# Collaborative welding robot arm

## Who needs it and why
Builders of welding cells want a six-axis arm that arrives with its stand and MAG torch, bolts into their cell and works beside an operator. About 500 a year.

## Targets
- 10 kg on the flange, torch and mount included, at 1300 mm from the shoulder axis
- Joint travel of at least ±140° at the elbow and ±320° elsewhere, so that a pipe is welded all round in one pass
- Joint speeds of at least 100°/s at base and shoulder, 150°/s at the elbow, 200°/s at the wrist
- Repeatability ±0.1 mm
- Shoulder axis at least 280 mm above the deck; stand within 250 x 350 mm
- At most 55 kg with stand and torch

## Safety and surroundings
- ISO 10218-1 and ISO/TS 15066: the arm notices contact and stops, also after any single fault
- A trapped person can be freed without mains
- IP54, among dust and spatter
- No loose wiring outside except the torch hose, which a balancer carries
- No welding current through the arm

## Must fit
- Deck: M8 screws from below, two rows of four, 172 mm apart, 80 mm pitch
- Builders' own frames, without the stand: four M8 on a 158 mm square
- Tools: ISO 9409-1-50-4-M6; two eight-pin M8 sockets, 24 V, 3 A together
- Torch: grip land Ø36 x 35 mm, starting 144 mm from the hose end; handle up to Ø56.6; nozzle bent 35°, ending 373 mm past the land's start and 63 mm off the body's axis
- Controller: one Ø10 mm cable with 48 V (10 A, or 25 A for 2 s), a CAN pair, two safe-stop lines, a rescue line and earth

## Our shop
We machine, grind, assemble and test; suppliers cover sheet metal, forging, all kinds of casting and moulding, extrusion, electronics, gears, heat treatment and coating.

## Design

## What the shoulder has to hold

The arm held level sets the drives. At 1300 mm, 10 kg makes 10 x 9.81 x 1.3 = 128 N m about the shoulder. The links beyond it come to about 24 kg, centred some 0.64 m out, and add about 150 N m. The shoulder therefore needs about 280 N m without end, plus a margin to accelerate.

The elbow sees 67 N m from the load at 680 mm and about 40 N m from the links: 107 N m. The wrist needs far less.

## Reaching round a pipe

I set the axes 620, 559 and 121 mm apart, which gives 1300 mm. The upper arm stands 206 mm beside the base axis and the forearm comes back to 34.5 mm, so the two pass each other. Links in one plane would be simpler, but they collide when folded, which costs elbow travel.

The forearm steps 146 mm aside so that the last three axes meet in one point. A straight forearm would leave the last axis 146 mm off.

With ±360° of travel, wires outside would wind up or snag. They run through a tube in the middle of every joint instead, tied on both sides, and only twist.

## Three drives for six joints

A planetary gear with 3 arc minutes of play moves the flange by 1300 x 0.00087 = 1.1 mm. I choose strain wave gears, with a 20-bit encoder on each output: one count is 0.008 mm at full reach.

One drive size throughout would be easiest to stock. But the bought core of the large drive weighs about 2.7 kg more than that of the small one. At the last three joints this adds 2.7 x 9.81 x (0.62 + 1.18 + 1.18) = 79 N m to a shoulder that has nothing spare. So there are three sizes:

- **Base and shoulder:** size 32, 120:1. The motor gives 3.3 x 120 x 0.8 = 317 N m, and the gear's average limit of 281 N m governs. Peak is 346 N m.
- **Elbow:** size 25, 100:1. 1.75 x 100 x 0.8 = 140 N m against 107.
- **Wrist:** size 20, 100:1. 0.45 x 100 x 0.8 = 36 N m. This holds 10 kg centred up to about 0.23 m beyond the flange.

The rated speeds are 120, 180 and 225°/s. Each brake holds more than its joint's peak: 5 x 120 = 600 N m at the shoulder.

The crossed roller bearings are chosen for tilt. The large one bears 580 N m against 346 from the neighbouring joint. The one at the forearm's root bears 190 against 163 from the elbow's motor. Sideways, the base's 346 could overload it and the elbow's own bearing, so the controller must limit that push. A stop by the brakes alone can pass up to 600 and 250 N m; its real load must be worked out, and may call for weaker brakes.

## Feeling a touch

Motor current would be the cheap way to sense contact. With a fifth of the torque lost in the gear, up to 56 N m is uncertain at the shoulder, or 43 N at the flange. So each output has a spoked sensor of hardened 420 stainless steel. Its outer ring is screwed to the main bearing, which takes weight and tilt; only the gear's torque crosses the spokes.

Two gauge bridges and two encoders feed two separate processors. Either can block the motor and close the brake. A battery on the rescue line opens a brake without mains, once the arm is propped, by a key on the pendant or by a button on the joint's board.

## Links that hide their joints

Housings, base, upper arm and forearm are hollow and curved. Sand casting round a core suits them at 500 to 1000 a year. Milling from solid can't reach round the bends of the housings and the forearm, and welded shells would need stress relief before their seats are bored. The alloy is A356-T6 with 4 mm walls in the housings and arms. At the upper arm's Ø104 waist, 346 N m gives 346,000 / 30,300 = 11 MPa, so the wall follows from casting and stiffness rather than strength.

Outside flanges would catch sleeves and widen the arm. Instead a 16 mm spigot slides into a mouth, and radial countersunk M4 screws hold it. On the large seam, 346 N m of bending loads the worst of 20 screws with 2 x 346 / (20 x 0.073) = 474 N. An O-ring seals behind the screws and a rubber band covers their heads.

The housings are open at the back, under moulded PC-ABS caps on foam gaskets. Four screws give access to a drive board.

## Inside a joint

The motor, Ø120 in the large size, passes through the housing's Ø126 seat, so motor, gear and electronics go in from the output side as one unit. The main bearing and the sensor follow. Gear cases, motor housings, flanges and drive carriers are turned from 6061, with pilots finished to 0.005 mm on the radius where they centre the gear. Shafts and centre tubes are 42CrMo4, ground where bearings or seals run.

Gears, bearings, motors, brakes, encoders and seals are bought.

## Keeping the arc on the last axis

The nozzle ends 63 mm off the torch's axis. I put the torch 74 mm beside the flange's axis, so the middle of the nozzle's mouth is 11 mm off it. The wire crosses the axis 11 / sin 35° = 19 mm further on, near the arc. Turning the last joint then mostly turns the torch about the weld.

The torch can only be gripped below its handle. A disc, a phenolic post, a milled bracket and a split clamp carry it there. Steel sleeves hold the post's lower end and steel inserts its upper end, with 47 mm between the two sets of metal, so no screw bridges the insulation.

If the nozzle jams, the wrist's 50 N m peak gives 50 / 0.712 = 70 N there. The bracket's leg then sees about 23 MPa above its web, and less than 40 MPa across its screw holes; 6061-T6 yields at about 240.

## Standing on the builder's deck

The base puts the shoulder 200 mm above its foot. A slotted 6063 extrusion, 215 x 300 x 90 mm with its end covers, and a 20 mm plate add 110 mm. A cast stand would need its faces milled; the extrusion needs a die, but then is only sawn. Its slots lie 43 mm apart, so the outer two match the 172 mm rows, and two captive steel bars take the deck's screws. The base itself has the 158 mm square for other frames.

## Order of building and service

The base gets its first joint, then the cable and the earth screw from underneath, and is bolted to the plate on a bead of sealant. The other links follow outward, each harness threaded before its seam is closed. Caps come next, then torch and hose. A board is changed under its cap. Changing the arm cable means unbolting the base.

## Check against the brief

- **Payload and reach:** to be tested. By the estimated link masses, the level arm with 10 kg centred at 1300 mm takes about 278 of the shoulder's 281 N m, and a load centred further out exceeds them. Long stays there shorten the gear's life. The links must be weighed first; any excess calls for lighter ones or a larger shoulder gear. With 10 kg on top of torch and mount, about 316 N m exceeds the rating, though not the peak.
- **Travel:** the joints themselves turn ±160° at the elbow and ±360° elsewhere. On a flat deck the target is missed at the shoulder, as the upper arm's end meets the deck at about 110° from upright. The torch's bracket can also meet the forearm when the wrist folds right back. A taller stand is no cure, as the elbow swings down only 34.5 mm from the base axis and would strike it. Before release the buyer must say whether ±110° at the shoulder, and less than ±320° in bending the wrist with the torch on, will do. There are no hard stops; the controller guards the limits. The hose's twist in an all-round weld is to be tested.
- **Speed:** the drives reach it, but it is missed with the arm stretched out, as the controller holds the tool to 1 m/s beside people. At the flange that is 1 / 1.3 = 0.77 rad/s or 44°/s from the shoulder, and 1 / 0.68 = 1.47 rad/s or 84°/s from the elbow. With the torch on, the nozzle lies 1.89, 1.27 and 0.712 m from the shoulder, the elbow and the wrist's bend, which holds them to 30, 45 and 80°/s. Lifting the level arm at 44°/s takes 281 x 0.77 / 0.8 = 270 W at the motor's shaft. Brakes and tool sockets add 43 + 72 W; winding heat and the other joints must still be added to see whether the supply's steady 480 W will do. Only 65 N m is left to accelerate the loaded arm upward, so it starts gently. To reach the target, the cell needs a safety scanner that lets the controller lift the 1 m/s limit while nobody is near; how near depends on the loaded arm's stopping distance on the way down, still to be measured. The shoulder then takes 281 x 1.75 / 0.8 = 615 W at 100°/s, which the supply gives for 2 s.
- **Repeatability:** to be tested.
- **Height and footprint:** met, 310 mm against 280, and 215 x 300 mm within 250 x 350.
- **Mass:** 45 to 49 kg by estimate, to be weighed.
- **IP54:** to be tested. The base stands on its plate without a gasket, so a bead of sealant runs under the foot, inside the bolts, and is renewed whenever the base is unbolted. Bare cap screws would let splashes past their heads to the boards, so a silicone ring, 1 mm thick and squeezed to about 0.8, lies under each head. These are the places to watch. Unused tool sockets need caps, which aren't in the model yet. Hot spatter on the PC-ABS caps and rubber bands must be tried; if it burns them, the wrist needs a cover.
- **Contact, faults and rescue:** provided for, but 1 m/s is too fast where the chest can be struck. Half the links plus the load, 22 kg, against its 40 kg give 280 / √(25,000 x 14.2) = 0.47 m/s by ISO/TS 15066. The controller's limit must come down to that there, and the speeds above with it. Compliance with both standards is to be tested.
- **Wiring:** met; only the supply cable and the torch hose show.
- **Welding current:** the post separates torch and flange; insulation is to be tested.
- **Interfaces:** met for deck, frames, tools and controller. The torch's fit is to be tested, as its handle passes the bracket with only about 0.7 mm; if it rubs, the leg needs a relief. Each tool socket is fused at 1.5 A.

design.py (build123d, millimetres) builds the pieces and their assembly, and ends with product, the parts list, where each made piece names the folder of its shop programs. Its other words: bodies: what moves as one, the first standing still; joins: how the copies of a body hold; joints: a tree, each at 0 in the pose drawn; couples: gears, screws, belts and cables; cables: drawn only; order: each copy with the way it comes from, and how far; show: about six seconds of the product at work; stands: false if it is held, hung or bolted down; mounted: what a wall, door or bench holds; yearly: how many are made in a year; spec: the ratings, loads, sizes and flows of such a product; drives: what moves each axis; tools: tool points with their payload; harnesses: wires and cables with their ends, holds and runs, cut to length. Part 1 of 4:

FILE: design.py
"""Six-axis collaborative welding arm (10 kg, 1300 mm) on its riser, with a MAG torch."""
from bisect import bisect
from functools import cache
from itertools import accumulate
from math import atan2, cos, degrees, hypot, pi, radians, sin, sqrt, tan
from typing import NamedTuple

from build123d import *


# ---------------------------------------------------------------- axes and pose
SHOULDER_HEIGHT, UPPER_ARM, FOREARM, WRIST = 200, 620, 559, 121
POSE = (-5.5, -1, 105.5, 1, 76.5, -130)  # J1 to J6, from the arm pointing straight up
TRAVEL = (360, 360, 160, 360, 360, 360)
SPEED = (120, 120, 180, 225, 225, 225)
EFFICIENCY = 0.8  # of a strain wave gear

# ---------------------------------------------------------------- fits and screws
PLAY, WIDE_PLAY = 0.02, 0.06  # off the radius of a pilot, and of a spigot over 60 across
SNUG = 0.005  # off the radius of the pilots that centre a gear or an encoder; each is finished to its gauged mate
TIGHT = 0.01  # on the radius of a press seat
FLAT_PLAY = 0.12  # off each driving flat of a shaft, so that only its round seat centres a hub
LEAD, EDGE = 0.5, 0.4  # lead-in chamfer, and the break of a cut edge that a hand meets
PITCH = {2: 0.4, 2.5: 0.45, 3: 0.5, 4: 0.7, 5: 0.8, 6: 1, 8: 1.25, 10: 0.75, 12: 1.75, 16: 1.5}  # M10 and M16 are fine
CLEAR = {2: 2.4, 2.5: 2.9, 3: 3.4, 4: 4.5, 5: 5.5, 6: 6.6, 8: 9}
HEAD = {2: 3.8, 2.5: 4.5, 3: 5.5, 4: 7, 5: 8.5, 6: 10, 8: 13}
KEY = {2: 1.5, 2.5: 2, 3: 2.5, 4: 3, 5: 4, 6: 5, 8: 6}
LOW_KEY = {4: 2.5, 5: 3, 8: 5}
BUTTON = {4: (7.6, 2.2), 5: (9.5, 2.75), 8: (14, 4.4)}
SET_D, SET_L = 3, 5

# ---------------------------------------------------------------- seams between links
GAP = 1  # between two links that turn on each other
BAND_W, BAND_T, BAND_STRETCH = 13, 2, 1  # rubber band over the screws
BEAD_W, BEAD_H = 1.5, 0.8  # its bead lies in a groove of the seat, so that it can't walk
SPIGOT, LEDGE, COLLAR = 16, 3, 21  # depth of a mouth, the shoulder at its floor, the ring that holds both
STEP_AT, STEP = 10, 0.5  # behind the screws the spigot steps down, so that its O-ring passes their holes untouched
TICK_L, TICK_DEPTH = 6, 0.5  # marks that line the upper arm up with the shoulder
DOT_D, DOT_DEPTH, DOT_AT = 2, 0.7, 4  # two dots face each other across a joint at its zero
SEAM_SCREW_AT, SEAM_SCREW_SUNK = (BAND_W - BEAD_W) / 2, 0.1  # midway between the face and the bead's groove
PEG_D, PEG_L, PEG_AT, PEG_PROUD, PEG_SLOT = 4, 8, 4, 3, 6.5  # a dowel in each spigot keys it in a slot of the mouth
CORD, GROOVE_AT, GROOVE_W, GROOVE_DEPTH = 1.5, 13.2, 2, 1.15  # the O-ring on each spigot, squeezed by 23 %

# ---------------------------------------------------------------- caps
CAP_WALL, CAP_FLOOR, CAP_BORE, CAP_BOSS = 2.5, 2, 6.2, 9.4
CAP_RING_T = 0.8  # the sealing ring under each cap screw's head, squeezed by a fifth
GASKET_T, GASKET_GAP, GASKET_W, GASKET_NECK = 3, 2, 3, 2.2  # closed-cell foam, squeezed by a third, and narrower at the cap's front tongue
RIB_ANGLES, RIB_W, RIB_T, RIB_DRAFT = (0, 70, -70, 105, -105, 150, -150), 5, 1.3, 0.5
TONGUE, TONGUE_PLAY, SCALLOP_D, SCALLOP_L, SCALLOP_CUT = 5, 0.2, 10, 8, 0.8  # each rib ends in a tongue that bears in a milled scallop of the housing
BROW = 6  # housing left between the mouth and the cap
DOME, CROWN_BLEND, SECTIONS = 2, 0.33, 32

# ---------------------------------------------------------------- drive cartridges
# z runs inward from the housing's output face, x toward its mouth
SEAL_Z, SEAL_W, HUB_SEAL_W, SEAL_GRIP, SEAL_LIP = 0.5, 4, 6, 0.15, 0.3
WEB_Z, RIM_Z, BEARING_Z, SPOKE_Z, CUP_Z = -2, 5, 6, 9.5, 17  # the sensor's outer face, and where its rim, its ring, its spokes and its hub end
MOUNT_Z, FLANGE_Z, RECESS_Z, SEAT_Z, SLEEVE_Z = 14, 19, 23, 24, 34  # the main bearing's flange, the gear case's flange and recess, and the shoulder that both are screwed to
RACE_Z, ROLLER, TUBE_Z, TUBE_HRC = 14, 2.5, 14, 50
PILOT, LOW_PILOT, CUP_BOSS, CLAMP_T, CAM_W, SEAL_COLLAR_W = 3, 2, 3, 8, 8, 5.5
RELIEF_W, RELIEF_DEPTH, RELIEF_OUT = 6, 1, 1.5  # a groove in the motor housing clears the flexspline's rim, and reaches so far outside it
STEADY_W = 4
BALL_W, BALL_RING, BALL_INNER, BALL_R, BALL_LIP, SPRING_W = 7, 6, 1.9, 1.6, 1.5, 0.6
END_TURNS, REAR_T, REAR_SEAT, REAR_SCREW = 4, 6, 2.5, 10
RING_W, RING_RISE, READ_GAP, BOARD_T, POST_STUD, POST_AF = 5, 6, 0.6, 1.6, 6, 5.5
POST_ANGLES, CARRIER_ANGLES, TIE_ANGLE = (47, 118, -118, -47), (20, 150, -150, -20), 44
CARRIER_WALL, CARRIER_SUNK, BOSS_D, BOSS_H, PAD_T, NOTCH_W, NOTCH_R = 3, 4.5, 6.5, 3.5, 3, 24, 8
SPOKES, WINDOW_R, BUSH_L, PIN_L, CASE_PIN_L, TIE_POST = 8, 2.25, 8, 12, 10, 10
DIAMOND_L, DIAMOND_NECK = 7, 1  # the relieved head of a diamond pin, and the grinding undercut at its foot
PIN_ROOM = 0.5  # beyond a dowel in its radial slot, and under its end
BRACKET_T, BRACKET_W, BRACKET_X, BRACKET_FOOT, BRACKET_H, BRACKET_NECK, TIE_H, TIE_W = 2.5, 12, 4, 18, 17, 6, 12, 4
BRACKET_SCREWS = [(-14.5, 3), (-14.5, -3)]


class Size(NamedTuple):
    """One size of drive cartridge and of the seam at its output. Round sizes are radii."""

    gear: int
    mouth: float  # outside of the link that takes this output
    nose: float  # outside of the housing at its output face
    rim: float  # the sensor's spigot
    rim_w: float
    spoke: float
    seal: float
    waist: float  # gear case in the housing's shoulder
    bearing: float  # bore of the main bearing
    race: float
    spline: float
    spline_w: float
    cup: float
    cup_l: float
    tube: float
    bore: float
    journal: float
    front_wall: float
    motor: float
    stator: float
    stator_l: float
    rotor: float
    brake: float
    brake_l: float
    board: float
    pad: tuple  # under the board's power stage: x, y, width, depth
    count: int  # screws in each ring
    screw: float
    seam_screw: tuple  # thread, length: about two diameters of it lie in a cast spigot
    seam_count: int
    sensor_wall: float
    mount_ring: tuple  # radius, screw length
    stack_ring: tuple
    sensor_ring: tuple
    cup_ring: tuple  # radius, thread, screw length
    boss: float  # of the flexspline, and the sensor's hub
    steady: tuple  # bore and outside of the bearing under the output encoder
    shaft_seal: tuple  # outside, width
    pin: float  # across the dowels that share the torque with each ring of screws
    posts: float
    ratio: int
    motor_torque: float  # N m, without end
    gear_torque: float  # N m that the gear may carry on average
    peak: float  # N m at the joint
    amps: float  # in each phase at rated torque
    brake_watts: float

    land = property(lambda s: s.rim - STEP)
    bearing_pilot = property(lambda s: s.race + 2)
    motor_z = property(lambda s: CUP_Z + s.cup_l)
    spline_z = property(lambda s: s.motor_z - s.spline_w)
    shaft_z = property(lambda s: s.motor_z - CAM_W - SEAL_COLLAR_W)
    stator_z = property(lambda s: s.motor_z + s.front_wall + 0.5)
    rear_z = property(lambda s: s.stator_z + s.stator_l + 1)
    brake_z = property(lambda s: s.rear_z + PILOT + REAR_T)
    brake_top = property(lambda s: s.brake_z + s.brake_l)
    ring_z = property(lambda s: s.brake_top + 1)
    reader_z = property(lambda s: s.ring_z + RING_W + READ_GAP)
    outer_ring_z = property(lambda s: s.reader_z + BOARD_T + READ_GAP)
    board_z = property(lambda s: s.brake_top + 22)
    board_top = property(lambda s: s.board_z + BOARD_T)
    deck_z = property(lambda s: s.board_z - BOSS_H)
    steady_z = property(lambda s: s.deck_z - STEADY_W)
    tube_end = property(lambda s: s.deck_z - 1)
    hub_flat = property(lambda s: s.journal - 1.2)
    flat = property(lambda s: s.hub_flat - FLAT_PLAY)
    cam_seat = property(lambda s: s.journal - 0.5 + TIGHT)
    collar_bore = property(lambda s: s.journal - 0.75)
    centre = property(lambda s: s.tube + 2)
    reader = property(lambda s: s.journal + 13)
    skirt = property(lambda s: s.posts + 1)  # inside of the drive carrier
    carrier = property(lambda s: s.skirt + CARRIER_WALL)


LARGE = Size(
    32, mouth=81, nose=82, rim=73, rim_w=9, spoke=5, seal=77.5, waist=63, bearing=42.5, race=57, spline=55, spline_w=17, cup=40.5, cup_l=42,
    tube=11, bore=9.5, journal=15, front_wall=13, motor=60, stator=52, stator_l=32, rotor=31, brake=42, brake_l=18, board=54, pad=(4, 38, 34, 14), count=12, screw=5,
    seam_screw=(4, 14), seam_count=20, sensor_wall=6, mount_ring=(70, 20), stack_ring=(50, 40), sensor_ring=(48, 16), cup_ring=(20, 8, 30), boss=27.5, steady=(12.5, 16), shaft_seal=(15, 4), pin=5, posts=49,
    ratio=120, motor_torque=3.3, gear_torque=281, peak=346, amps=16, brake_watts=10,
)
MEDIUM = Size(
    25, mouth=61.5, nose=63, rim=55, rim_w=8, spoke=3.5, seal=59, waist=49, bearing=32.5, race=43.5, spline=42.5, spline_w=13, cup=31.5, cup_l=35,
    tube=9, bore=8, journal=12.5, front_wall=11, motor=48.5, stator=42.5, stator_l=33, rotor=28, brake=31.5, brake_l=18, board=45, pad=(4, 31, 34, 9), count=12, screw=4,
    seam_screw=(4, 12), seam_count=12, sensor_wall=5, mount_ring=(53.5, 20), stack_ring=(37.5, 30), sensor_ring=(36.5, 16), cup_ring=(16, 6, 30), boss=22.5, steady=(10, 13.5), shaft_seal=(13, 4), pin=4, posts=37.5,
    ratio=100, motor_torque=1.75, gear_torque=140, peak=163, amps=10.5, brake_watts=8,
)
SMALL = Size(
    20, mouth=48.5, nose=49.5, rim=42, rim_w=8, spoke=2, seal=46, waist=38.5, bearing=26, race=34.5, spline=35, spline_w=10, cup=25.5, cup_l=29,
    tube=7, bore=6, journal=10, front_wall=9, motor=37.5, stator=30, stator_l=20, rotor=16, brake=26, brake_l=13, board=37, pad=(3, 27.5, 26, 9), count=8, screw=3,
    seam_screw=(4, 12), seam_count=16, sensor_wall=5, mount_ring=(42, 20), stack_ring=(31, 25), sensor_ring=(29, 16), cup_ring=(13, 5, 30), boss=17.5, steady=(8.5, 11.5), shaft_seal=(11, 3), pin=3, posts=32.5,
    ratio=100, motor_torque=0.45, gear_torque=64, peak=50, amps=4, brake_watts=5,
)
SIZES = (LARGE, MEDIUM, SMALL)


class Head(NamedTuple):
    """A joint's housing with its cap: a barrel along z, and a mouth along x that takes the neighbouring link."""

    name: str
    size: Size  # cartridge inside
    takes: Size  # spigot in its mouth
    barrel: float  # radius
    axis: float  # output face to the mouth's axis
    reach: float  # barrel's axis to the mouth's face
    crown: float  # mouth's axis to the cap's flat
    top: float  # radius that the barrel tapers to
    brow: float  # how full the cap is over the mouth
    lean: float  # how far its back draws in
    tilt: float  # of the flat
    seam: float  # height of the cap's seam at the back
    wall: float
    post: int  # length of the posts under the cap


SHOULDER = Head("Shoulder", LARGE, LARGE, barrel=82, axis=88, reach=117, crown=122, top=61, brow=0.75, lean=0.15, tilt=16, seam=25, wall=4, post=30)
UPPER_HEAD = Head("Upper head", MEDIUM, MEDIUM, barrel=65, axis=88, reach=88, crown=102, top=47, brow=1, lean=0.1, tilt=16, seam=22, wall=4, post=25)
ELBOW = Head("Elbow", SMALL, MEDIUM, barrel=52, axis=74, reach=82.5, crown=95, top=36, brow=0.45, lean=0.06, tilt=10, seam=20, wall=4, post=25)
FORE_HEAD = Head("Forearm head", SMALL, SMALL, barrel=52, axis=70, reach=71, crown=90, top=38, brow=1.05, lean=0.1, tilt=15, seam=18, wall=4, post=20)
WRIST_HEAD = Head("Wrist", SMALL, SMALL, barrel=52, axis=58, reach=75, crown=105, top=40, brow=1.6, lean=0.06, tilt=6, seam=20, wall=4, post=25)
HEADS = (SHOULDER, SHOULDER, UPPER_HEAD, ELBOW, FORE_HEAD, WRIST_HEAD)
KEYPAD_D, KEYPAD_T, KEY_D, KEY_RING, KEYPAD_TAIL = 46, 1.5, 11, 14, 9

# ---------------------------------------------------------------- riser, plate and base
RISER_W, RISER_L, RISER_H, RISER_R, COVER_T, PLATE_T = 215, 300, 90, 4, 3, 20
SLOTS, SLOT_PITCH, PLATE_SCREW_Y = 5, 43, 127
SLOT_MOUTH, SLOT_LIP, SLOT_W, SLOT_D, RISER_WALL, ANCHOR_PITCH = 10.2, 4.5, 20, 8, 3, 80
DECK = RISER_H + PLATE_T
FOOT, FOOT_T, BOLT_AT, LOBE_R, DRUM_R = 180, 18, 79, 18, 86
BASE_H = SHOULDER_HEIGHT - SHOULDER.axis - GAP
BASE_WALL, BOLT_SUNK, BASE_DOWELS = 5.5, 8.5, [(82, 52), (-82, -52)]
GLAND_X, GLAND_Z, GLAND_L, GLAND_AF, GLAND_NUT, CABLE_D = 82, 51, 25, 19, (5.5, 19), 10
GLAND_THREAD, GLAND_PAD = 8, 26
EARTH_R, EARTH_ANGLE, EARTH_Z, EARTH_LUG, EARTH_PAD, TERMINAL_T = 60, 45, 24, (16, 8), 2, 0.8  # the earth screw faces the base's open underside
TIE_LUG_Z, TIE_LUG_HOLE = 30, 8

# ---------------------------------------------------------------- upper arm and forearm
ARM_WALL = 4
TUBE_L = UPPER_ARM - SHOULDER.reach - UPPER_HEAD.reach
TUBE_FLARE = [(LARGE.mouth, 0), (75.5, 16), (63.5, 43), (55, 72), (52, 115)]
TUBE_NECK = [(52, 360), (55, 396), (MEDIUM.mouth, TUBE_L)]
FORE_L = FOREARM - ELBOW.axis - GAP - FORE_HEAD.reach
FORE_STEP = FORE_HEAD.axis + GAP + WRIST_HEAD.reach
# along, aside, lean, radius
FORE_ROWS = [
    (BAND_W, 0, 0, SMALL.mouth), (35, 0, 0, 45.5), (65, 0, 1, 42.5), (100, 2, 6, 40.5), (150, 14, 22, 39), (195, 42, 37, 37.5), (240, 78, 39, 37),
    (285, 113, 33, 37), (325, 135, 20, 38), (360, 144, 8, 40.5), (390, FORE_STEP, 1, 44.5), (FORE_L, FORE_STEP, 0, SMALL.mouth),
]

# ---------------------------------------------------------------- tool flange: ISO 9409-1-50-4-M6
TOOL_L = WRIST - WRIST_HEAD.axis - GAP
TOOL_R, TOOL_CONE = 42, 35
ISO_RIM, ISO_RECESS, ISO_CIRCLE, ISO_STEP = 63, 31.5, 50, 6
TOOL_ROOM, TOOL_FLOOR, TOOL_POST, TOOL_BOARD, TOOL_BOARD_FLAT = 37, 46, 8, 35, 16
TOOL_POSTS, TOOL_PLUGS = [(30, 0), (15, 26), (-15, 26), (-30, 0)], [(-16, -11.5), (16, -11.5)]
TOOL_BUS, TOOL_BUS_PEG = (2, 26), (2, 24.3)  # the bus socket lies flat, pegged into the board
SOCKET_ANGLES, SOCKET_Z, SOCKET_SEAT, SOCKET_L = (-70, -110), 39, 41, 5

# ---------------------------------------------------------------- torch and its mount, from the flange's face; x points to the torch
DISC_D, DISC_NECK_D, DISC_NECK, DISC_T = 92, 80, 5, 23
POST_D, POST_END, POST_FLAT, POST_WINDOW, POST_STUD_Z, POST_TURN = 62, 121, 27.5, (28, 65), 38, 115
POST_RECESS_D, POST_RECESS_Z, POST_RECESS, POST_GROOVES, POST_GROOVE_W, POST_GROOVE = 18, 53, 1.5, (75, 80), 1.5, 0.75
POST_BORE, POST_PILOT_D, MOUNT_SCREWS = 16, 26, [(20, 0), (-20, 0)]
MOUNT_PIN, DISC_PINS, FOOT_PINS, LEG_PINS = 4, [(24, 0)], [(23, 10), (-23, -10)], [(0, 7), (0, 27)]  # dowels carry the flange's location on to the torch
ANGLE_W, ANGLE_T, LEG = 30, 16, (29, 45)
TORCH_X, CLAMP_Z, CLAMP_H, CLAMP_R, CLAMP_STUD_TURN, CLAMP_STUD_AT = 74, 218, 34, 37, 130, 6
TORCH_D, CLAMP_SLIT, PINCH_X, PINCH_SEAT, LEG_SUNK = 36, 4, 27, 12, 3
CLAMP_BORE = TORCH_D + 2 * PLAY
# The post is screwed to the disc through two steel sleeves, and the bracket to two steel inserts in its other end: no plastic lies under a screw, and no metal spans the post
LIMITER_D, LIMITER_L, LIMITER_HEAD, LIMITER_RING, LIMITER_TURN = 12, 20, (15, 3), 20, 72
INSERT_D, INSERT_L = 12, 25
LEG_SCREWS = [(9, 10), (-9, 10), (9, 24), (-9, 24)]  # across, below the clamp's top
ANGLE = [(-29, POST_END), (36, POST_END), (LEG[1], 136), (LEG[1], 250), (LEG[0], 250), (LEG[0], 174), (1, POST_END + ANGLE_T), (-29, POST_END + ANGLE_T)]
HANDLE = [(25.5, 95), (27, 120), (28.3, 150), (26, 174), (23, 188)]
HANDLE_TURN, HANDLE_GROOVE_W, HANDLE_GROOVE, HANDLE_EYE_Z = 100, 3, 1.5, 107
HANDLE_GROOVES = [((16, 132), (0, 169)), ((0, 169), (0, 190)), ((19, 150), (13, 190))]  # across, along; each has its mirror image
BODY_R, BODY_RIB, BODY_RIB_TURNS = 22.5, 2, (112, 138)  # two round ribs on each side of the body
TORCH_TOP, HOSE_D, NUT, SLEEVE = 74, 34, (253, 288), (298, 316)
STRAP_Z, STRAP_T, STRAP_SLIT, STRAP_TURN = 77, 1.5, 2, 80
NECK_D, NECK_STRAIGHT, NECK_R, NECK_BEND, NECK_END, NOZZLE_L = 22, 482, 60, 35, 33, 58


# ---------------------------------------------------------------- sketches and holes
def section(points):
    """Half of a round piece, from (radius, z) corners."""
    with BuildSketch(Plane.XZ) as sketch:
        Polygon(*points, align=None)
    return sketch.sketch


def ring(inner, outer, start, end):
    return section([(inner, start), (outer, start), (outer, end), (inner, end)])


def polar(radius, angle):
    return radius * cos(radians(angle)), radius * sin(radians(angle))


def circle_of(radius, count, first=None):
    """Evenly spaced places; unless told otherwise they straddle the x axis."""
    return [polar(radius, (180 / count if first is None else first) + 360 * k / count) for k in range(count)]


def facing_up(spots, z):
    return [Pos(x, y, z) for x, y in spots]


def facing_down(spots, z):
    return [Pos(x, y, z) * Rot(180, 0, 0) for x, y in spots]


def facing_out(radius, z, angles):
    return [Rot(0, 0, angle) * Pos(radius, 0, z) * Rot(0, 90, 0) for angle in angles]


class Holes(NamedTuple):
    """Like holes. Each place is a mouth, with its z pointing out of the metal."""

    places: list
    d: float
    depth: float
    kind: str = "drilled"  # or tapped, reamed
    blind: bool = False
    counterbore: tuple = ()  # diameter, depth
    countersink: float = 0

    drill_d = property(lambda h: round(h.d) - 0.1 if h.kind == "reamed" else h.d - PITCH[h.d] if h.kind == "tapped" else h.d)
    drill_depth = property(lambda h: h.depth + h.blind * {"drilled": 0, "tapped": 2 * PITCH.get(h.d, 0), "reamed": 1}[h.kind])


def drill(*groups):
    """Cuts the holes into the part that is being built."""
    for h in groups:
        wall = [(h.d / 2, 0), (h.d / 2, -h.depth)]
        if h.counterbore:
            wall[:1] = [(h.counterbore[0] / 2, 0), (h.counterbore[0] / 2, -h.counterbore[1]), (h.d / 2, -h.counterbore[1])]
        if h.countersink:
            wall[:1] = [(h.countersink / 2 + 0.2, 0.2), (h.d / 2, (h.d - h.countersink) / 2)]
        if h.blind and h.kind != "drilled":
            wall += [(h.drill_d / 2, -h.depth), (h.drill_d / 2, -h.drill_depth)]
        point = h.blind * h.drill_d / 2 * tan(radians(20))
        cutter = revolve(section([(0, wall[0][1]), *wall, (0, -h.drill_depth - point)]), Axis.Z, mode=Mode.PRIVATE)
        add([place * cutter for place in h.places], mode=Mode.SUBTRACT)


def threads(*groups):
    return [{"male": False, "d": h.d, "pitch": PITCH[h.d], "from": at(place), "to": at(place, z=-h.depth)} for h in groups for place in h.places]


def at(frame, x=0, y=0, z=0):
    return [round(v, 3) for v in (frame * Pos(x, y, z)).position]


def along(frame, x=0, y=0, z=0):
    return [round(v, 6) for v in (frame * Pos(x, y, z)).position - frame.position]


# ---------------------------------------------------------------- the sculpted skin of a joint head
def ease(t):
    t = min(max(t, 0), 1)
    return t * t * (3 - 2 * t)


def blend(a, b, width):
    """The lesser of a and b, rounded where they come within width of each other."""
    near = max(width - abs(a - b), 0) / width if width else 0
    return min(a, b) - near**3 * width / 6


def crown_plane(h):
    """The flat of the cap; it leans away from the mouth."""
    return Plane(Pos(0, 0, h.axis + h.crown) * Rot(0, -h.tilt, 0))


def seam_plane(h):
    """The slanted face between housing and cap: low at the back, just over the mouth in front."""
    slope = atan2(h.takes.mouth + BROW - h.seam, h.barrel + h.reach - BAND_W - BROW)
    return Plane(Pos(-h.barrel, 0, h.axis + h.seam) * Rot(0, -degrees(slope), 0))


def outside(h, x, y, z):
    """About how far a point lies outside the head: a barrel that tapers to a rounded crown, with a filleted throat under the mouth and a brow that sweeps down onto it."""
    neck, high, ahead = h.reach - BAND_W, z - h.axis, max(x, 0)
    radius = h.size.nose + (h.barrel - h.size.nose) * ease(z / h.axis) - (h.barrel - h.top) * (max(high, 0) / h.crown) ** 2
    barrel = hypot(x if x > 0 else x * (1 + h.lean * ease((high + 0.4 * h.axis) / h.crown)), y) - radius
    branch = hypot(2 * min(x, 0), y, high) - h.takes.mouth
    fan = degrees(atan2(z, neck - x))
    throat = blend(barrel, branch, 1.2 * hypot(z, neck - x) * ease(ahead / h.barrel * 1.3) * ease(fan / 30) * ease((90 - fan) / 30))
    share = ahead**2 / (ahead**2 + h.brow * max(neck**2 - ahead**2, 0))
    brow = (1 - share) * ((barrel + radius) ** 2 - ahead**2 - radius * abs(radius)) / (2 * h.barrel) + share * branch
    side = throat + (brow - throat) * ease(0.7 + high / h.takes.mouth)
    crown = (high - h.crown) * cos(radians(h.tilt)) - x * sin(radians(h.tilt)) - DOME
    return -blend(-side, -crown, CROWN_BLEND * h.barrel)


def depth(h, x, y, z):
    """How deep a point lies under the skin, square to it."""
    here = outside(h, x, y, z)
    rise = hypot(outside(h, x - 0.1, y, z) - here, outside(h, x, abs(y) + 0.1, z) - here, outside(h, x, y, z + 0.1) - here)
    return -here * 0.1 / max(rise, 0.02)


def outward(h, point):
    """The way square out of the skin."""
    return Vector([outside(h, *(point + step)) - outside(h, *(point - step)) for step in ((0.1, 0, 0), (0, 0.1, 0), (0, 0, 0.1))])


def pierce(h, start, way, wall=0):
    """Where a line from inside the head meets the skin, or the inner face of a wall under it."""
    near, far = 0, 3 * h.barrel
    (x, y, z), (u, v, w) = start, Vector(way).normalized()
    for _ in range(24):
        run = (near + far) / 2
        near, far = (run, far) if depth(h, x + u * run, y + v * run, z + w * run) > wall else (near, run)
    return Vector(x + u * run, y + v * run, z + w * run)


def fan_line(h, fan):
    """Throat and back of the section that leans by fan degrees from the output face toward the mouth."""
    neck, way = h.reach - BAND_W, Vector(-cos(radians(fan)), 0, sin(radians(fan)))
    middle = Vector(neck, 0, 0) + way / hypot(way.X / neck, way.Z / h.axis)
    return pierce(h, middle, -way), pierce(h, middle, way)


@cache
def fan_lines(h):
    """Sections at even steps over the head's back; three more at each end run out past the faces."""
    fans = [k / 10 for k in range(-200, 1051)]
    backs = [fan_line(h, fan)[1] for fan in fans]
    runs = [0, *accumulate((b - a).length for a, b in zip(backs, backs[1:]))]
    first, last = runs[fans.index(0)], runs[fans.index(90)]
    return [fan_line(h, fans[bisect(runs, first + (last - first) * (k + 0.5) / SECTIONS) - 1]) for k in range(-3, SECTIONS + 3)]


def outline(half):
    """A closed curve through the points of one side and their mirror images."""
    points = half + [Vector(p.X, -p.Y, p.Z) for p in half[-2:0:-1]]
    count, quarter = len(points), len(points) // 4
    slope = lambda k: (points[(k + 1) % count] - points[k - 1]) / 2
    return Wire([Edge.make_spline((points * 2)[k : k + quarter + 1], [slope(k), slope(k + quarter)], parameters=list(range(quarter + 1)), scale=False) for k in range(0, count, quarter)])


@cache
def skin(h, wall=0):
    """One loft from the round output face to the round mouth, with the cap's flat cut on it; with wall, the room inside."""
    turns = [pi * k / 24 for k in range(25)]
    halves = [[pierce(h, (throat + back) / 2, Vector(0, h.barrel * sin(t), 0) + (throat - back) / 2 * cos(t), wall) for t in turns] for throat, back in fan_lines(h)]
    body = Solid.make_loft([outline(half) for half in halves])
    return body.split(Plane.XY, Keep.TOP).split(Plane.YZ.offset(h.reach - BAND_W), Keep.BOTTOM).split(crown_plane(h).offset(-wall), Keep.BOTTOM)


# ---------------------------------------------------------------- seams
def mouth(h):
    """The face of a head's mouth, z pointing out of it."""
    return Pos(h.reach, 0, h.axis) * Rot(0, 90, 0)


def mouth_bore(s):
    """Corners of the bore that takes a spigot, by their depth from its face."""
    return [(s.rim + LEAD, 0), (s.rim, LEAD), (s.rim, STEP_AT + 1), (s.land, STEP_AT + 1 + STEP / tan(radians(30))), (s.land, SPIGOT)]


def collar(s):
    """The ring that takes a spigot: band seat outside, bore and ledge inside. Its face is at z = 0."""
    seat = s.mouth - BAND_T
    with BuildPart() as part:
        revolve(section([*((r, -z) for r, z in mouth_bore(s)), (s.rim - LEDGE, -SPIGOT), (s.rim - LEDGE, -COLLAR), (seat, 2 - COLLAR), (seat, 0)]), Axis.Z)
    return part.part


def collar_cuts(s):
    """The groove for the band's bead and the slot for the spigot's dowel."""
    seat = s.mouth - BAND_T
    with BuildPart() as part:
        revolve(ring(seat - BEAD_H, seat + 1, -BAND_W, BEAD_W - BAND_W), Axis.Z)
        with Locations((s.rim - 1, 0, 0)):
            Box(s.mouth - s.rim, PEG_D + 3 * TIGHT, PEG_SLOT, align=(Align.MIN, Align.CENTER, Align.MAX))
    return part.part


def groove(s):
    """The O-ring's groove in a spigot whose shoulder is at z = 0."""
    return revolve(ring(s.land - GROOVE_DEPTH, s.rim, GROOVE_AT - GROOVE_W / 2, GROOVE_AT + GROOVE_W / 2), Axis.Z, mode=Mode.PRIVATE)


def make_seam_ring(s):
    with BuildPart() as part:
        Torus(s.land - CORD / 2, CORD / 2)
    return part.part


def spigot_side(s, tip):
    """Corners of a spigot's outside, from its tip down to the step."""
    rim, land = s.rim - WIDE_PLAY, s.land - WIDE_PLAY
    return [(land - LEAD, tip), (land, tip - LEAD), (land, STEP_AT + STEP), (rim, STEP_AT)]


def spigot(s):
    """The end of an arm that goes into a mouth. Its shoulder is at z = 0."""
    inner, tip = s.rim - s.rim_w, SPIGOT - LEAD
    with BuildPart() as part:
        revolve(section([(inner, tip), *spigot_side(s, tip), (s.rim - WIDE_PLAY, 0), (s.mouth - 2, 0), (s.mouth - 5, -7), (inner, -2)]), Axis.Z)
    return part.part


def seam_places(s, face, radius):
    return [face * place for place in facing_out(radius, -SEAM_SCREW_AT, [(k + 0.5) * 360 / s.seam_count for k in range(s.seam_count)])]


def collar_holes(s, face):
    d, seat = s.seam_screw[0], s.mouth - BAND_T
    return Holes(seam_places(s, face, seat), CLEAR[d], seat - s.rim + 0.5, countersink=2.24 * d + 2 * SEAM_SCREW_SUNK)


def spigot_holes(s, face, wall=None):
    """Tapped holes and the dowel's hole in the spigot that goes into the mouth at face."""
    deep = (wall or s.rim_w) + 0.5
    return Holes(seam_places(s, face, s.rim), s.seam_screw[0], deep, "tapped"), Holes([face * place for place in facing_out(s.rim, -PEG_AT, [0])], PEG_D + 3 * TIGHT, deep, "reamed")


def zero_dot(point, way):
    return Holes([Plane(point, z_dir=way).location], DOT_D / 2, DOT_DEPTH, blind=True, countersink=DOT_D)


def tick(start, end):
    """A V groove between two points of a surface, in the plane y = 0."""
    with BuildSketch(Plane(start, (0, 1, 0), end - start)) as vee:
        RegularPolygon(TICK_DEPTH, 4)
    return extrude(vee.sketch, (end - start).length, mode=Mode.PRIVATE)


def make_band(s):
    """Drawn as moulded, before it is stretched over its seat."""
    inner, outer, bead = s.mouth - BAND_T - BAND_STRETCH, s.mouth - BAND_STRETCH / 2, BEAD_W - BAND_W
    with BuildPart() as part:
        revolve(section([(inner, 0), (outer - LEAD, 0), (outer, -LEAD), (outer, LEAD - BAND_W), (outer - LEAD, -BAND_W), (inner - BEAD_H, -BAND_W), (inner - BEAD_H, bead), (inner, bead)]), Axis.Z)
    return part.part


# ---------------------------------------------------------------- housings and caps
def post_spots(s):
    return [polar(s.posts, angle) for angle in POST_ANGLES]


def mount_holes(s):
    return Holes(facing_down(circle_of(s.mount_ring[0], s.count), SEAT_Z), s.screw, SLEEVE_Z - SEAT_Z, "tapped")


def housing_bore(s):
    """Seal seat, room for the gear case's flange, and the shoulder that locates it."""
    step = SEAL_Z + SEAL_W
    return [(s.seal + LEAD, 0), (s.seal, LEAD), (s.seal, step), (s.seal - 0.75, step), (s.seal - 0.75, SEAT_Z), (s.waist + LEAD, SEAT_Z), (s.waist, SEAT_Z + LEAD), (s.waist, SLEEVE_Z)]


def sleeve(h):
    return ring(0, h.size.nose - 1.5, 0, SLEEVE_Z)  # the thick ring behind the output face


def brow_tick(h):
    return [pierce(h, (h.reach - BAND_W - back, 0, h.axis), (0, 0, 1)) for back in (0, TICK_L)]


def housing_dots(h):
    """One dot beside the output face, and one beside the mouth if a joint turns there."""
    spots = [pierce(h, (0, 0, DOT_AT), (0, 1, 0))]
    if h in (SHOULDER, ELBOW, WRIST_HEAD):
        spots.append(pierce(h, (h.reach - BAND_W - DOT_AT, 0, h.axis), (0, -1, 0)))
    return [zero_dot(spot, outward(h, spot)) for spot in spots]


def rib_places(h):
    """On the inner edge of the cap's seam, x pointing out through the wall."""
    seam, places = seam_plane(h), []
    middle = seam.from_local_coords((h.barrel / seam.x_dir.X, 0, 0))
    for x, y in (polar(1, angle) for angle in RIB_ANGLES):
        spot = pierce(h, middle, seam.x_dir * x / seam.x_dir.X + seam.y_dir * y, h.wall - SCALLOP_CUT)
        way = outward(h, spot)
        places.append(Pos(spot) * Rot(0, 0, degrees(atan2(way.Y, way.X))))
    return places


def make_housing(h):
    s = h.size
    with BuildPart() as part:
        add(skin(h))
        add(skin(h, h.wall), mode=Mode.SUBTRACT)
        split(bisect_by=seam_plane(h), keep=Keep.BOTTOM)
        revolve(sleeve(h), Axis.Z)
        revolve(section([(0, 0), *housing_bore(s), (0, SLEEVE_Z)]), Axis.Z, mode=Mode.SUBTRACT)
        add(mouth(h) * collar(h.takes))
        add(mouth(h) * collar_cuts(h.takes), mode=Mode.SUBTRACT)
        with Locations(*[place * Pos(0, 0, -SCALLOP_L) for place in rib_places(h)]):
            Cylinder(SCALLOP_D / 2, 2 * SCALLOP_L, align=(Align.MAX, Align.CENTER, Align.MIN), mode=Mode.SUBTRACT)
        drill(mount_holes(s), pin_holes(s)["case"], collar_holes(h.takes, mouth(h)), *housing_dots(h))
        if h is SHOULDER:
            add(tick(*brow_tick(h)), mode=Mode.SUBTRACT)
    return part.part


def cap_seat(h):
    return h.size.board_top + h.post


def cap_bosses(h):
    """Four drafted bosses that stand on the posts."""
    seat, top = cap_seat(h), h.axis + h.crown + 20
    with BuildPart() as part:
        with Locations(*facing_up(post_spots(h.size), seat)):
            Cone(CAP_BOSS / 2, CAP_BOSS / 2 + (top - seat) * tan(radians(1)), top - seat, align=(Align.CENTER, Align.CENTER, Align.MIN))
    return part.part


def cap_rib(h):
    with BuildPart() as part:
        with BuildSketch(Plane.XY.offset(-TONGUE)):
            Rectangle(2 * RIB_W, RIB_T)
        extrude(amount=h.crown, taper=-RIB_DRAFT)
    return part.part


def cap_ribs(h):
    return [place * cap_rib(h) for place in rib_places(h)]


def cap_tongues(h):
    """The ribs reach down past the gasket, so that a push on the cap goes into the housing and not into the posts."""
    edge = Plane(Pos(-TONGUE_PLAY, 0, 0) * Rot(0, 90 + RIB_DRAFT, 0))
    lead_in = Plane(Pos(-TONGUE_PLAY - 1, 0, -TONGUE) * Rot(0, 120, 0))
    tongue = cap_rib(h).split(edge, Keep.BOTTOM).split(lead_in, Keep.BOTTOM)
    return [(place * tongue).split(seam_plane(h).offset(GASKET_GAP), Keep.BOTTOM) for place in rib_places(h)]


def cap_wells(h):
    """The sunk screw holes."""
    seat, top = cap_seat(h), h.axis + h.crown + 25
    floor, hole = seat + CAP_FLOOR, CLEAR[3] / 2
    with BuildPart() as well:
        revolve(section([(0, seat), (hole, seat), (hole + 0.05, floor), (CAP_BORE / 2, floor), (CAP_BORE / 2 + (top - floor) * tan(radians(1)), top), (0, top)]), Axis.Z)
    wells = [Pos(x, y) * well.part for x, y in post_spots(h.size)]
    if h is WRIST_HEAD:  # way for the keypad's lead
        wells.append(Solid.make_cone(KEYPAD_TAIL / 2, KEYPAD_TAIL / 2 + 0.4, 8, Plane.XY.offset(h.axis + h.crown - 5)))
    return wells


def make_cap(h):
    with BuildPart() as room:
        add(skin(h, CAP_WALL))
        add(cap_bosses(h), mode=Mode.SUBTRACT)
        add(cap_ribs(h), mode=Mode.SUBTRACT)
    with BuildPart() as part:
        add(skin(h))
        split(bisect_by=seam_plane(h).offset(GASKET_GAP), keep=Keep.TOP)
        add(room.part, mode=Mode.SUBTRACT)
        add(cap_wells(h), mode=Mode.SUBTRACT)
        add(cap_tongues(h))
    return part.part


def gasket_outline(h):
    plane = seam_plane(h).offset(GASKET_GAP)
    middle = plane.from_local_coords((h.barrel, 0, 0))
    with BuildSketch() as sketch:
        for insets, mode in (([0] * 32, Mode.ADD), ([GASKET_NECK] + [GASKET_W] * 31, Mode.SUBTRACT)):
            spots = [plane.to_local_coords(pierce(h, middle, plane.x_dir * x + plane.y_dir * y)) - Vector(x, y) * inset for (x, y), inset in zip(circle_of(1, 32, 0), insets)]
            spots = [(p.X, p.Y) for p in spots + spots[:1]]
            with BuildLine():
                for k in range(0, 32, 2):
                    ThreePointArc(*spots[k : k + 3])
            make_face(mode=mode)
    return sketch.sketch


def make_gasket(h):
    with BuildPart() as part:
        extrude(gasket_outline(h), GASKET_T, dir=(0, 0, 1))
    return part.part


def make_cap_screw_ring():
    """Drawn at its fitted height"""
    with BuildPart() as part:
        revolve(ring(1.5 + PLAY, HEAD[3] / 2, 0, CAP_RING_T), Axis.Z)
    return part.part


def make_keypad():
    with BuildPart() as part:
        revolve(ring(0, KEYPAD_D / 2, 0, KEYPAD_T), Axis.Z)
        with BuildSketch(Plane.XY.offset(KEYPAD_T)):
            with PolarLocations(KEY_RING, 5):
                Circle(KEY_D / 2)
        extrude(amount=1, taper=30)
    return part.part


# ---------------------------------------------------------------- arms
TUBE_ENDS = ((LARGE, Rot(180, 0, 0)), (MEDIUM, Pos(0, 0, TUBE_L)))
FORE_ROOT, FORE_TIP = Rot(180, 0, 0), Pos(FORE_STEP, 0, FORE_L)
FORE_FACE = FORE_TIP * Rot(0, 180, 0)  # the mouth that takes the forearm's tip
FORE_DOT = zero_dot((0, 0.6 - SMALL.mouth, BAND_W + DOT_AT), (0, -1, 0.15))
FLIP = Rot(180, 0, 0)
TUBE_TICK = Vector(-LARGE.mouth, 0, 0), Vector(0.29 * TICK_L - LARGE.mouth, 0, TICK_L)


def tube_body(wall=0):
    flare, neck = ([(r - wall, z) for r, z in points] for points in (TUBE_FLARE, TUBE_NECK))
    with BuildPart() as part:
        with BuildSketch(Plane.XZ):
            with BuildLine():
                Spline(*flare, tangents=[(-0.25, 1), (0, 1)])
                Line(flare[-1], neck[0])
                Spline(*neck, tangents=[(0, 1), (0.35, 1)])
                Polyline(neck[-1], (0, TUBE_L), (0, 0), flare[0])
            make_face()
        revolve(axis=Axis.Z)
    return part.part


def make_upper_arm():
    with BuildPart() as part:
        add(tube_body())
        add(tube_body(ARM_WALL), mode=Mode.SUBTRACT)
        for s, end in TUBE_ENDS:
            add(end * spigot(s))
            add(end * groove(s), mode=Mode.SUBTRACT)
            drill(*spigot_holes(s, end * FLIP))
        add(tick(*TUBE_TICK), mode=Mode.SUBTRACT)
    return part.part


def forearm_body(wall=0):
    with BuildPart() as part:
        for z, x, lean, radius in FORE_ROWS:
            with BuildSketch(Plane(Pos(x, 0, z) * Rot(0, lean, 0))):
                Circle(radius - wall)
        loft()
    return part.part


def edge_break(radius):
    """What a chamfer takes off the rim of a round shoulder at z = 0."""
    return revolve(section([(radius - 2 * EDGE, EDGE), (radius + EDGE, EDGE), (radius + EDGE, -2 * EDGE)]), Axis.Z, mode=Mode.PRIVATE)


def make_forearm():
    with BuildPart() as part:
        add(forearm_body())
        add(forearm_body(ARM_WALL), mode=Mode.SUBTRACT)
        add(FORE_ROOT * collar(SMALL))
        add(FORE_ROOT * collar_cuts(SMALL), mode=Mode.SUBTRACT)
        add(FORE_TIP * spigot(SMALL))
        add(FORE_TIP * groove(SMALL), mode=Mode.SUBTRACT)
        add([end * edge_break(SMALL.mouth) for end in (FORE_ROOT * Pos(0, 0, -BAND_W), FORE_TIP)], mode=Mode.SUBTRACT)
        drill(collar_holes(SMALL, FORE_ROOT), *spigot_holes(SMALL, FORE_FACE), FORE_DOT)
    return part.part


# ---------------------------------------------------------------- riser, plate and base
SLOT_XS = [(k - (SLOTS - 1) / 2) * SLOT_PITCH for k in range(SLOTS)]
PLATE_SPOTS = [(x, side * PLATE_SCREW_Y) for side in (1, -1) for x in SLOT_XS]
BOLT_SPOTS = [(x, y) for x in (BOLT_AT, -BOLT_AT) for y in (BOLT_AT, -BOLT_AT)]
PLATE_HOLES = (
    Holes(facing_up(PLATE_SPOTS, PLATE_T), CLEAR[8], PLATE_T),
    Holes(facing_up(BOLT_SPOTS, PLATE_T), 8, PLATE_T, "tapped"),
    Holes(facing_up(BASE_DOWELS, PLATE_T), 5.98, 9, "reamed", blind=True),
)
BASE_BOLT_HOLES = Holes(facing_up(BOLT_SPOTS, FOOT_T), CLEAR[8], FOOT_T, counterbore=(15, BOLT_SUNK))
BASE_DOWEL_HOLES = Holes(facing_down(BASE_DOWELS, 0), 6.02, 8, "reamed", blind=True)
GLAND_PLACE = facing_out(GLAND_X, GLAND_Z, [0])[0]
GLAND_HOLE = Holes([GLAND_PLACE * Pos(0, 0, 3)], 16, GLAND_THREAD + 4, "tapped", counterbore=(24, 3))
EARTH_PLACE = Rot(0, 0, EARTH_ANGLE) * Pos(EARTH_R, 0, EARTH_Z) * FLIP
EARTH_HOLE = Holes([EARTH_PLACE], 5, EARTH_LUG[1] + EARTH_PAD, "tapped")
TIE_LUG = Rot(0, 0, 180) * Pos(EARTH_R, 0, TIE_LUG_Z)
TIE_LUG_HOLES = Holes([TIE_LUG * Pos(0, 0, -EARTH_LUG[1]) * FLIP], TIE_LUG_HOLE, EARTH_LUG[1])
BASE_DOT = zero_dot((LARGE.nose + 0.2, 0, BASE_H - BAND_W - DOT_AT), (1, 0, 0))


def riser_section():
    """A slotted structural profile: five slots in the top and in the bottom, and a cell between each pair."""
    with BuildSketch() as sketch:
        RectangleRounded(RISER_W, RISER_H, RISER_R)
        with Locations(*[(x, 0) for x in SLOT_XS]):
            RectangleRounded(SLOT_PITCH - 2 * RISER_WALL, RISER_H - 2 * (SLOT_LIP + SLOT_D + RISER_WALL), 4, mode=Mode.SUBTRACT)
            with GridLocations(0, RISER_H - SLOT_LIP, 1, 2):
                Rectangle(SLOT_MOUTH, SLOT_LIP, mode=Mode.SUBTRACT)
            with GridLocations(0, RISER_H - 2 * SLOT_LIP - SLOT_D, 1, 2):
                RectangleRounded(SLOT_W, SLOT_D, 1, mode=Mode.SUBTRACT)
        with GridLocations(SLOT_PITCH, RISER_H - 2 * SLOT_LIP - SLOT_D, SLOTS - 1, 2):
            RectangleRounded(SLOT_PITCH - SLOT_W - 2 * RISER_WALL, SLOT_D, 2, mode=Mode.SUBTRACT)
    return sketch.sketch


def make_riser():
    with BuildPart() as part:
        extrude(riser_section(), RISER_L / 2 - COVER_T, both=True)
    return part.part


def make_riser_cover():
    with BuildPart() as part:
        with BuildSketch():
            RectangleRounded(RISER_W, RISER_H, RISER_R)
        extrude(amount=COVER_T)
    return part.part


SLOT_NUT_NOSE = SLOT_LIP - 0.5
SLOT_NUT_HOLE = Holes([Pos(0, 0, SLOT_NUT_NOSE)], 8, SLOT_NUT_NOSE + SLOT_D - 1, "tapped")
SLOT_BAR_L = RISER_L - 2 * COVER_T - 0.4
SLOT_BAR_HOLES = Holes(facing_up([(0, (k - 1.5) * ANCHOR_PITCH) for k in range(4)], SLOT_NUT_NOSE), 8, SLOT_NUT_NOSE + SLOT_D - 0.2, "tapped")


def slot_steel(length, holes):
    with BuildPart() as part:
        Box(SLOT_W - 2.5, length, holes.depth - SLOT_NUT_NOSE, align=(Align.CENTER, Align.CENTER, Align.MAX))
        Box(SLOT_MOUTH - 0.4, length, SLOT_NUT_NOSE, align=(Align.CENTER, Align.CENTER, Align.MIN))
        drill(holes)
    return part.part


def make_slot_nut():
    return slot_steel(22, SLOT_NUT_HOLE)


def make_anchor_bar():
    """It lies captive in an outer bottom slot; the cell's M8 screws come up into it through the deck"""
    return slot_steel(SLOT_BAR_L, SLOT_BAR_HOLES)


def make_adapter_plate():
    with BuildPart() as part:
        with BuildSketch():
            RectangleRounded(RISER_W, RISER_L, RISER_R)
        extrude(amount=PLATE_T)
        chamfer(part.edges().filter_by(Plane.XY), EDGE)
        drill(*PLATE_HOLES)
    return part.part


def foot_outline():
    with BuildSketch() as sketch:
        Rectangle(FOOT, FOOT)
        with Locations(*BOLT_SPOTS):
            Circle(LOBE_R)
        fillet([v for v in sketch.vertices() if abs(max(abs(v.X), abs(v.Y)) - FOOT / 2) < 0.01], 10)
    return sketch.sketch


def drum_body():
    """The tapering drum with the cove at its foot."""
    with BuildPart() as part:
        with BuildSketch(Plane.XZ):
            with BuildLine():
                Polyline((DRUM_R + 3, FOOT_T), (0, FOOT_T), (0, BASE_H - BAND_W), (LARGE.nose, BASE_H - BAND_W), (DRUM_R, FOOT_T + 4))
                RadiusArc((DRUM_R, FOOT_T + 4), (DRUM_R + 3, FOOT_T), -5)
            make_face()
        revolve(axis=Axis.Z)
    return part.part


BASE_ROOM = [(DRUM_R - BASE_WALL + 1, 0), (LARGE.nose - BASE_WALL + 1, BASE_H - 2 * COLLAR), (LARGE.rim - LEDGE, BASE_H - COLLAR)]


def base_bosses(stock=0):
    """Inside the drum: a pad for the gland's thread, a lug for the earth screw and one for a cable tie"""
    (wide, thick), wall = EARTH_LUG, LARGE.nose
    with BuildPart() as part:
        with BuildSketch(Plane(GLAND_PLACE).offset(-GLAND_THREAD - 1)):
            Circle(GLAND_PAD / 2)
        extrude(amount=GLAND_THREAD - 1)
        for place in (EARTH_PLACE * Pos(0, 0, -EARTH_PAD), TIE_LUG):
            with BuildSketch(Plane(place).offset(-thick)):
                Circle(wide / 2)
                Rectangle(wall - EARTH_R, wide, align=(Align.MIN, Align.CENTER))
            extrude(amount=thick)
        with BuildSketch(Plane(EARTH_PLACE).offset(-EARTH_PAD)):
            Circle(wide / 2 - 2)
        extrude(amount=EARTH_PAD + stock)
    return part.part

def make_base():
    with BuildPart() as part:
        extrude(foot_outline(), FOOT_T)
        chamfer(part.edges().filter_by(Plane.XY), EDGE)
        add(drum_body())
        chamfer(part.edges().sort_by(Axis.Z)[-1], EDGE)
        revolve(section([(0, 0), *BASE_ROOM, (LARGE.rim, BASE_H - SPIGOT - 1), (LARGE.rim, BASE_H), (0, BASE_H)]), Axis.Z, mode=Mode.SUBTRACT)
        add(Pos(0, 0, BASE_H) * collar(LARGE))
        add(Pos(0, 0, BASE_H) * collar_cuts(LARGE), mode=Mode.SUBTRACT)
        add(base_bosses())
        drill(BASE_BOLT_HOLES, BASE_DOWEL_HOLES, GLAND_HOLE, EARTH_HOLE, TIE_LUG_HOLES, BASE_DOT, collar_holes(LARGE, Pos(0, 0, BASE_H)))
    return part.part


def make_gland():
    with BuildPart() as part:
        bore, flat = CABLE_D / 2, GLAND_AF / 2
        revolve(section([(bore, -GLAND_THREAD), (8, -GLAND_THREAD), (8, 0), (7.6, 0), (7.6, GLAND_NUT[0]), (flat - 0.2, GLAND_NUT[0]), (flat - 0.2, GLAND_NUT[1] + 2), (7.6, GLAND_L), (bore, GLAND_L)]), Axis.Z)
        for start, end in ((0, 3.5), GLAND_NUT):  # the hexagons of body and cap nut
            with BuildSketch(Plane.XY.offset(start)):
                RegularPolygon(flat, 6, major_radius=False, rotation=30)
                Circle(bore, mode=Mode.SUBTRACT)
            extrude(amount=end - start)
    return part.part


# ---------------------------------------------------------------- made pieces of a cartridge
def pin_holes(s):
    """The tight holes of the dowels: in the main bearing's inner ring, in the cup clamp, in the circular spline and in the housing."""
    return {
        name: Holes(places, s.pin - 2 * TIGHT, deep, "reamed", blind=True) for name, places, deep in (
            ("ring", facing_down([polar(s.sensor_ring[0], 360 / s.count)], BEARING_Z), PIN_L / 2),
            ("cup", facing_down(cup_pin_spots(s), CUP_Z + CUP_BOSS), CLAMP_T - 3),
            ("spline", facing_down([polar(s.stack_ring[0], 180 / s.count)], s.spline_z), PIN_L / 2),
            ("case", facing_down([(s.mount_ring[0], 0)], SEAT_Z), CASE_PIN_L + FLANGE_Z - SEAT_Z + 0.2),
        )
    }


def slip_holes(holes, depth, blind=False):
    """The holes of the piece that slides over the dowels which stand in these holes."""
    return Holes([place * FLIP for place in holes.places], round(holes.d) + 3 * TIGHT, depth, "reamed", blind)


def cup_spots(s):
    return circle_of(s.cup_ring[0], 8)


def cup_pin_spots(s):
    return circle_of(s.boss - s.pin / 2 - 1.5, 2, 0)


SENSOR_FACE = Pos(0, 0, -GAP)  # the mouth that takes a sensor's rim


def sensor_profile(s):
    """Its ring is screwed to the main bearing, which so takes the next link's weight and tilt; only the gear's torque comes through hub and spokes."""
    rim, room, pilot, floor = s.rim - WIDE_PLAY, s.rim - s.sensor_wall, s.bearing - SNUG, CUP_Z - 2 * PILOT - 0.5
    outer = [(r, -GAP - z) for r, z in spigot_side(s, SPIGOT)] + [(rim, RIM_Z - 1), (rim - LEAD, RIM_Z), (s.race - 1, RIM_Z), (s.race - 1, BEARING_Z), (pilot, BEARING_Z)]
    outer += [(pilot, SPOKE_Z - LEAD), (pilot - LEAD, SPOKE_Z), (s.boss, SPOKE_Z), (s.boss, CUP_Z - 1), (s.boss - LEAD, CUP_Z)]
    inner = [(room, -GAP - SPIGOT), (room, WEB_Z), (s.bore + 1 + LEAD, WEB_Z), (s.bore + 1, WEB_Z + LEAD), (s.bore + 1, WEB_Z + BUSH_L), (s.bore, WEB_Z + BUSH_L + 1), (s.bore, floor)]
    return outer, inner + [(s.centre, floor), (s.centre, CUP_Z - LEAD), (s.centre + LEAD, CUP_Z)]


def turned(profile):
    """The section of a turned piece, from its outside and its inside, each listed with z rising."""
    outer, inner = profile
    return section(outer + inner[::-1])


def sensor_windows(s):
    with BuildSketch() as sketch:
        Circle(s.bearing - 1.5)
        Circle(s.boss + 0.5, mode=Mode.SUBTRACT)
        with PolarLocations(s.rim / 2, SPOKES):
            Rectangle(s.rim, s.spoke, mode=Mode.SUBTRACT)
        fillet(sketch.vertices(), WINDOW_R)
    return sketch.sketch


def sensor_holes(s):
    thick = BEARING_Z - WEB_Z
    return {
        "ring": Holes(facing_down(circle_of(s.sensor_ring[0], s.count), WEB_Z), CLEAR[s.screw], thick),
        "hub": Holes(facing_down(cup_spots(s), WEB_Z), CLEAR[s.cup_ring[1]], CUP_Z - WEB_Z),
        "post": Holes(facing_down([(0, -s.sensor_ring[0])], WEB_Z), 3, thick, "tapped"),
        "ring pin": slip_holes(pin_holes(s)["ring"], thick),
        "hub pins": Holes(facing_up(cup_pin_spots(s), CUP_Z), s.pin + 3 * TIGHT, 5, "reamed", blind=True),
    }


def make_torque_sensor(s):
    with BuildPart() as part:
        revolve(turned(sensor_profile(s)), Axis.Z)
        extrude(Pos(0, 0, WEB_Z) * sensor_windows(s), SPOKE_Z - WEB_Z, mode=Mode.SUBTRACT)
        add(SENSOR_FACE * FLIP * groove(s), mode=Mode.SUBTRACT)
        drill(*sensor_holes(s).values(), *spigot_holes(s, SENSOR_FACE, s.sensor_wall))
    return part.part


def stack_spots(s):
    return circle_of(s.stack_ring[0], s.count, 0)


def stack_seat(s):
    return s.motor_z + 1.6 * s.screw - s.stack_ring[1]


def gear_case_profile(s):
    """One seat centres it on the main bearing, and the other centres the circular spline; the two run true to each other."""
    flange, body, end, room, recess, seat = s.seal - 1, s.waist - WIDE_PLAY, s.spline_z + PILOT, s.stack_ring[0] - s.screw - 1, s.bearing_pilot + SNUG, s.spline + SNUG
    outer = [(flange, FLANGE_Z), (flange, SEAT_Z), (body, SEAT_Z), (body, SLEEVE_Z), (s.spline + 2.5, SLEEVE_Z + 3), (s.spline + 2.5, end - LEAD), (s.spline + 2.5 - LEAD, end)]
    inner = [(recess + LEAD, FLANGE_Z), (recess, FLANGE_Z + LEAD), (recess, RECESS_Z), (room, RECESS_Z), (room, s.spline_z), (seat, s.spline_z), (seat, end - LEAD), (seat + LEAD, end)]
    return outer, inner


def spline_slot(s):
    """A radial slot, open to the bore, takes the circular spline's dowel: the seat alone centres the spline, and the dowel only clocks it."""
    with BuildSketch(Plane.XY.offset(s.spline_z)) as sketch:
        with PolarLocations(s.stack_ring[0] + PIN_ROOM - s.pin, 1, 180 / s.count):
            SlotCenterToCenter(2 * s.pin, s.pin + 3 * TIGHT)
    return sketch.sketch


def gear_case_holes(s):
    mount = Holes(facing_down(circle_of(s.mount_ring[0], s.count), FLANGE_Z), CLEAR[s.screw], SEAT_Z - FLANGE_Z)
    stack = Holes(facing_down(stack_spots(s), RECESS_Z), CLEAR[s.screw], s.spline_z - RECESS_Z, counterbore=(HEAD[s.screw] + 0.5, stack_seat(s) - RECESS_Z))
    return mount, stack, slip_holes(pin_holes(s)["case"], SEAT_Z - FLANGE_Z)


def make_gear_case(s):
    with BuildPart() as part:
        revolve(turned(gear_case_profile(s)), Axis.Z)
        extrude(spline_slot(s), -PIN_L / 2 - PIN_ROOM, mode=Mode.SUBTRACT)
        drill(*gear_case_holes(s))
    return part.part


def motor_housing_profile(s):
    start, end, ball, wall, bore, seat = s.motor_z - PILOT, s.rear_z + PILOT, s.journal + BALL_RING + PLAY / 2, s.motor_z + s.front_wall, s.stator + PLAY, s.spline + SNUG
    outer = [(s.motor - LEAD, start), (s.motor, start + LEAD), (s.motor, end - LEAD), (s.motor - LEAD, end)]
    inner = [(seat + LEAD, start), (seat, start + LEAD), (seat, s.motor_z), (ball - 2, s.motor_z), (ball - 2, s.motor_z + BALL_LIP), (ball, s.motor_z + BALL_LIP), (ball, wall - LEAD)]
    inner += [(ball + LEAD, wall), (s.stator - 1, wall), (s.stator - 1, s.stator_z + END_TURNS), (bore, s.stator_z + END_TURNS), (bore, end - LEAD), (bore + LEAD, end)]
    return outer, inner


def rear_spots(s):
    return circle_of((s.motor + s.stator) / 2, 4)


def motor_housing_holes(s):
    return Holes(facing_down(stack_spots(s), s.motor_z), s.screw, 2 * s.screw, "tapped", blind=True), Holes(facing_up(rear_spots(s), s.rear_z + PILOT), 3, REAR_SCREW - REAR_SEAT + 1, "tapped", blind=True)


def make_motor_housing(s):
    with BuildPart() as part:
        revolve(turned(motor_housing_profile(s)), Axis.Z)
        revolve(ring(s.cup + RELIEF_OUT - RELIEF_W, s.cup + RELIEF_OUT, s.motor_z, s.motor_z + RELIEF_DEPTH), Axis.Z, mode=Mode.SUBTRACT)
        drill(*motor_housing_holes(s))
    return part.part


def stepped(s):
    """Where the rear flange's screws lie outside the drive carrier, their heads bear on a turned step; elsewhere they are sunk."""
    return s.stator > s.carrier


def rear_flange_profile(s):
    """The rear bearing slides in its bore, so its pilot sets the wave generator square. A raised ring centres the brake inside it and the drive carrier outside."""
    ball, pilot, face, floor = s.journal + BALL_RING + PLAY / 2, s.stator + PLAY - SNUG, s.rear_z + PILOT, s.rear_z + BALL_W + SPRING_W
    seat, rim, top = s.brake + PLAY, s.skirt - PLAY, s.brake_z + LOW_PILOT
    edge = [(s.motor, face + REAR_SEAT), (s.carrier, face + REAR_SEAT), (s.carrier, s.brake_z)] if stepped(s) else [(s.motor, s.brake_z)]
    outer = [(pilot - LEAD, s.rear_z), (pilot, s.rear_z + LEAD), (pilot, face), (s.motor, face), *edge, (rim, s.brake_z), (rim, top - LEAD), (rim - LEAD, top)]
    inner = [(ball + LEAD, s.rear_z), (ball, s.rear_z + LEAD), (ball, floor), (ball - 2, floor), (ball - 2, s.brake_z - LEAD), (ball - 2 + LEAD, s.brake_z), (seat, s.brake_z), (seat, top - LEAD), (seat + LEAD, top)]
    return outer, inner


def brake_spots(s):
    return circle_of(s.brake - 3.5, 3, 0)


def carrier_spots(s):
    return [polar((s.brake + s.skirt) / 2, angle) for angle in CARRIER_ANGLES]


def rear_flange_holes(s):
    top, thick = s.brake_z + LOW_PILOT, REAR_T + LOW_PILOT
    return (
        Holes(facing_up(rear_spots(s), top), CLEAR[3], thick, counterbore=() if stepped(s) else (HEAD[3] + 0.5, thick - REAR_SEAT)),
        Holes(facing_up(brake_spots(s), s.brake_z), 3, REAR_T + PILOT, "tapped"),
        Holes(facing_up(carrier_spots(s), top), 3, thick - 2.2, "tapped", blind=True),
    )


def lead_notch(s):
    """The motor's leads leave through this notch at the back."""
    with BuildSketch() as sketch:
        with Locations((-s.stator - 5, 0)):
            SlotOverall(28, 14)
    return sketch.sketch


def make_rear_flange(s):
    with BuildPart() as part:
        revolve(turned(rear_flange_profile(s)), Axis.Z)
        extrude(Pos(0, 0, s.rear_z) * lead_notch(s), PILOT + REAR_T + LOW_PILOT, mode=Mode.SUBTRACT)
        drill(*rear_flange_holes(s))
    return part.part
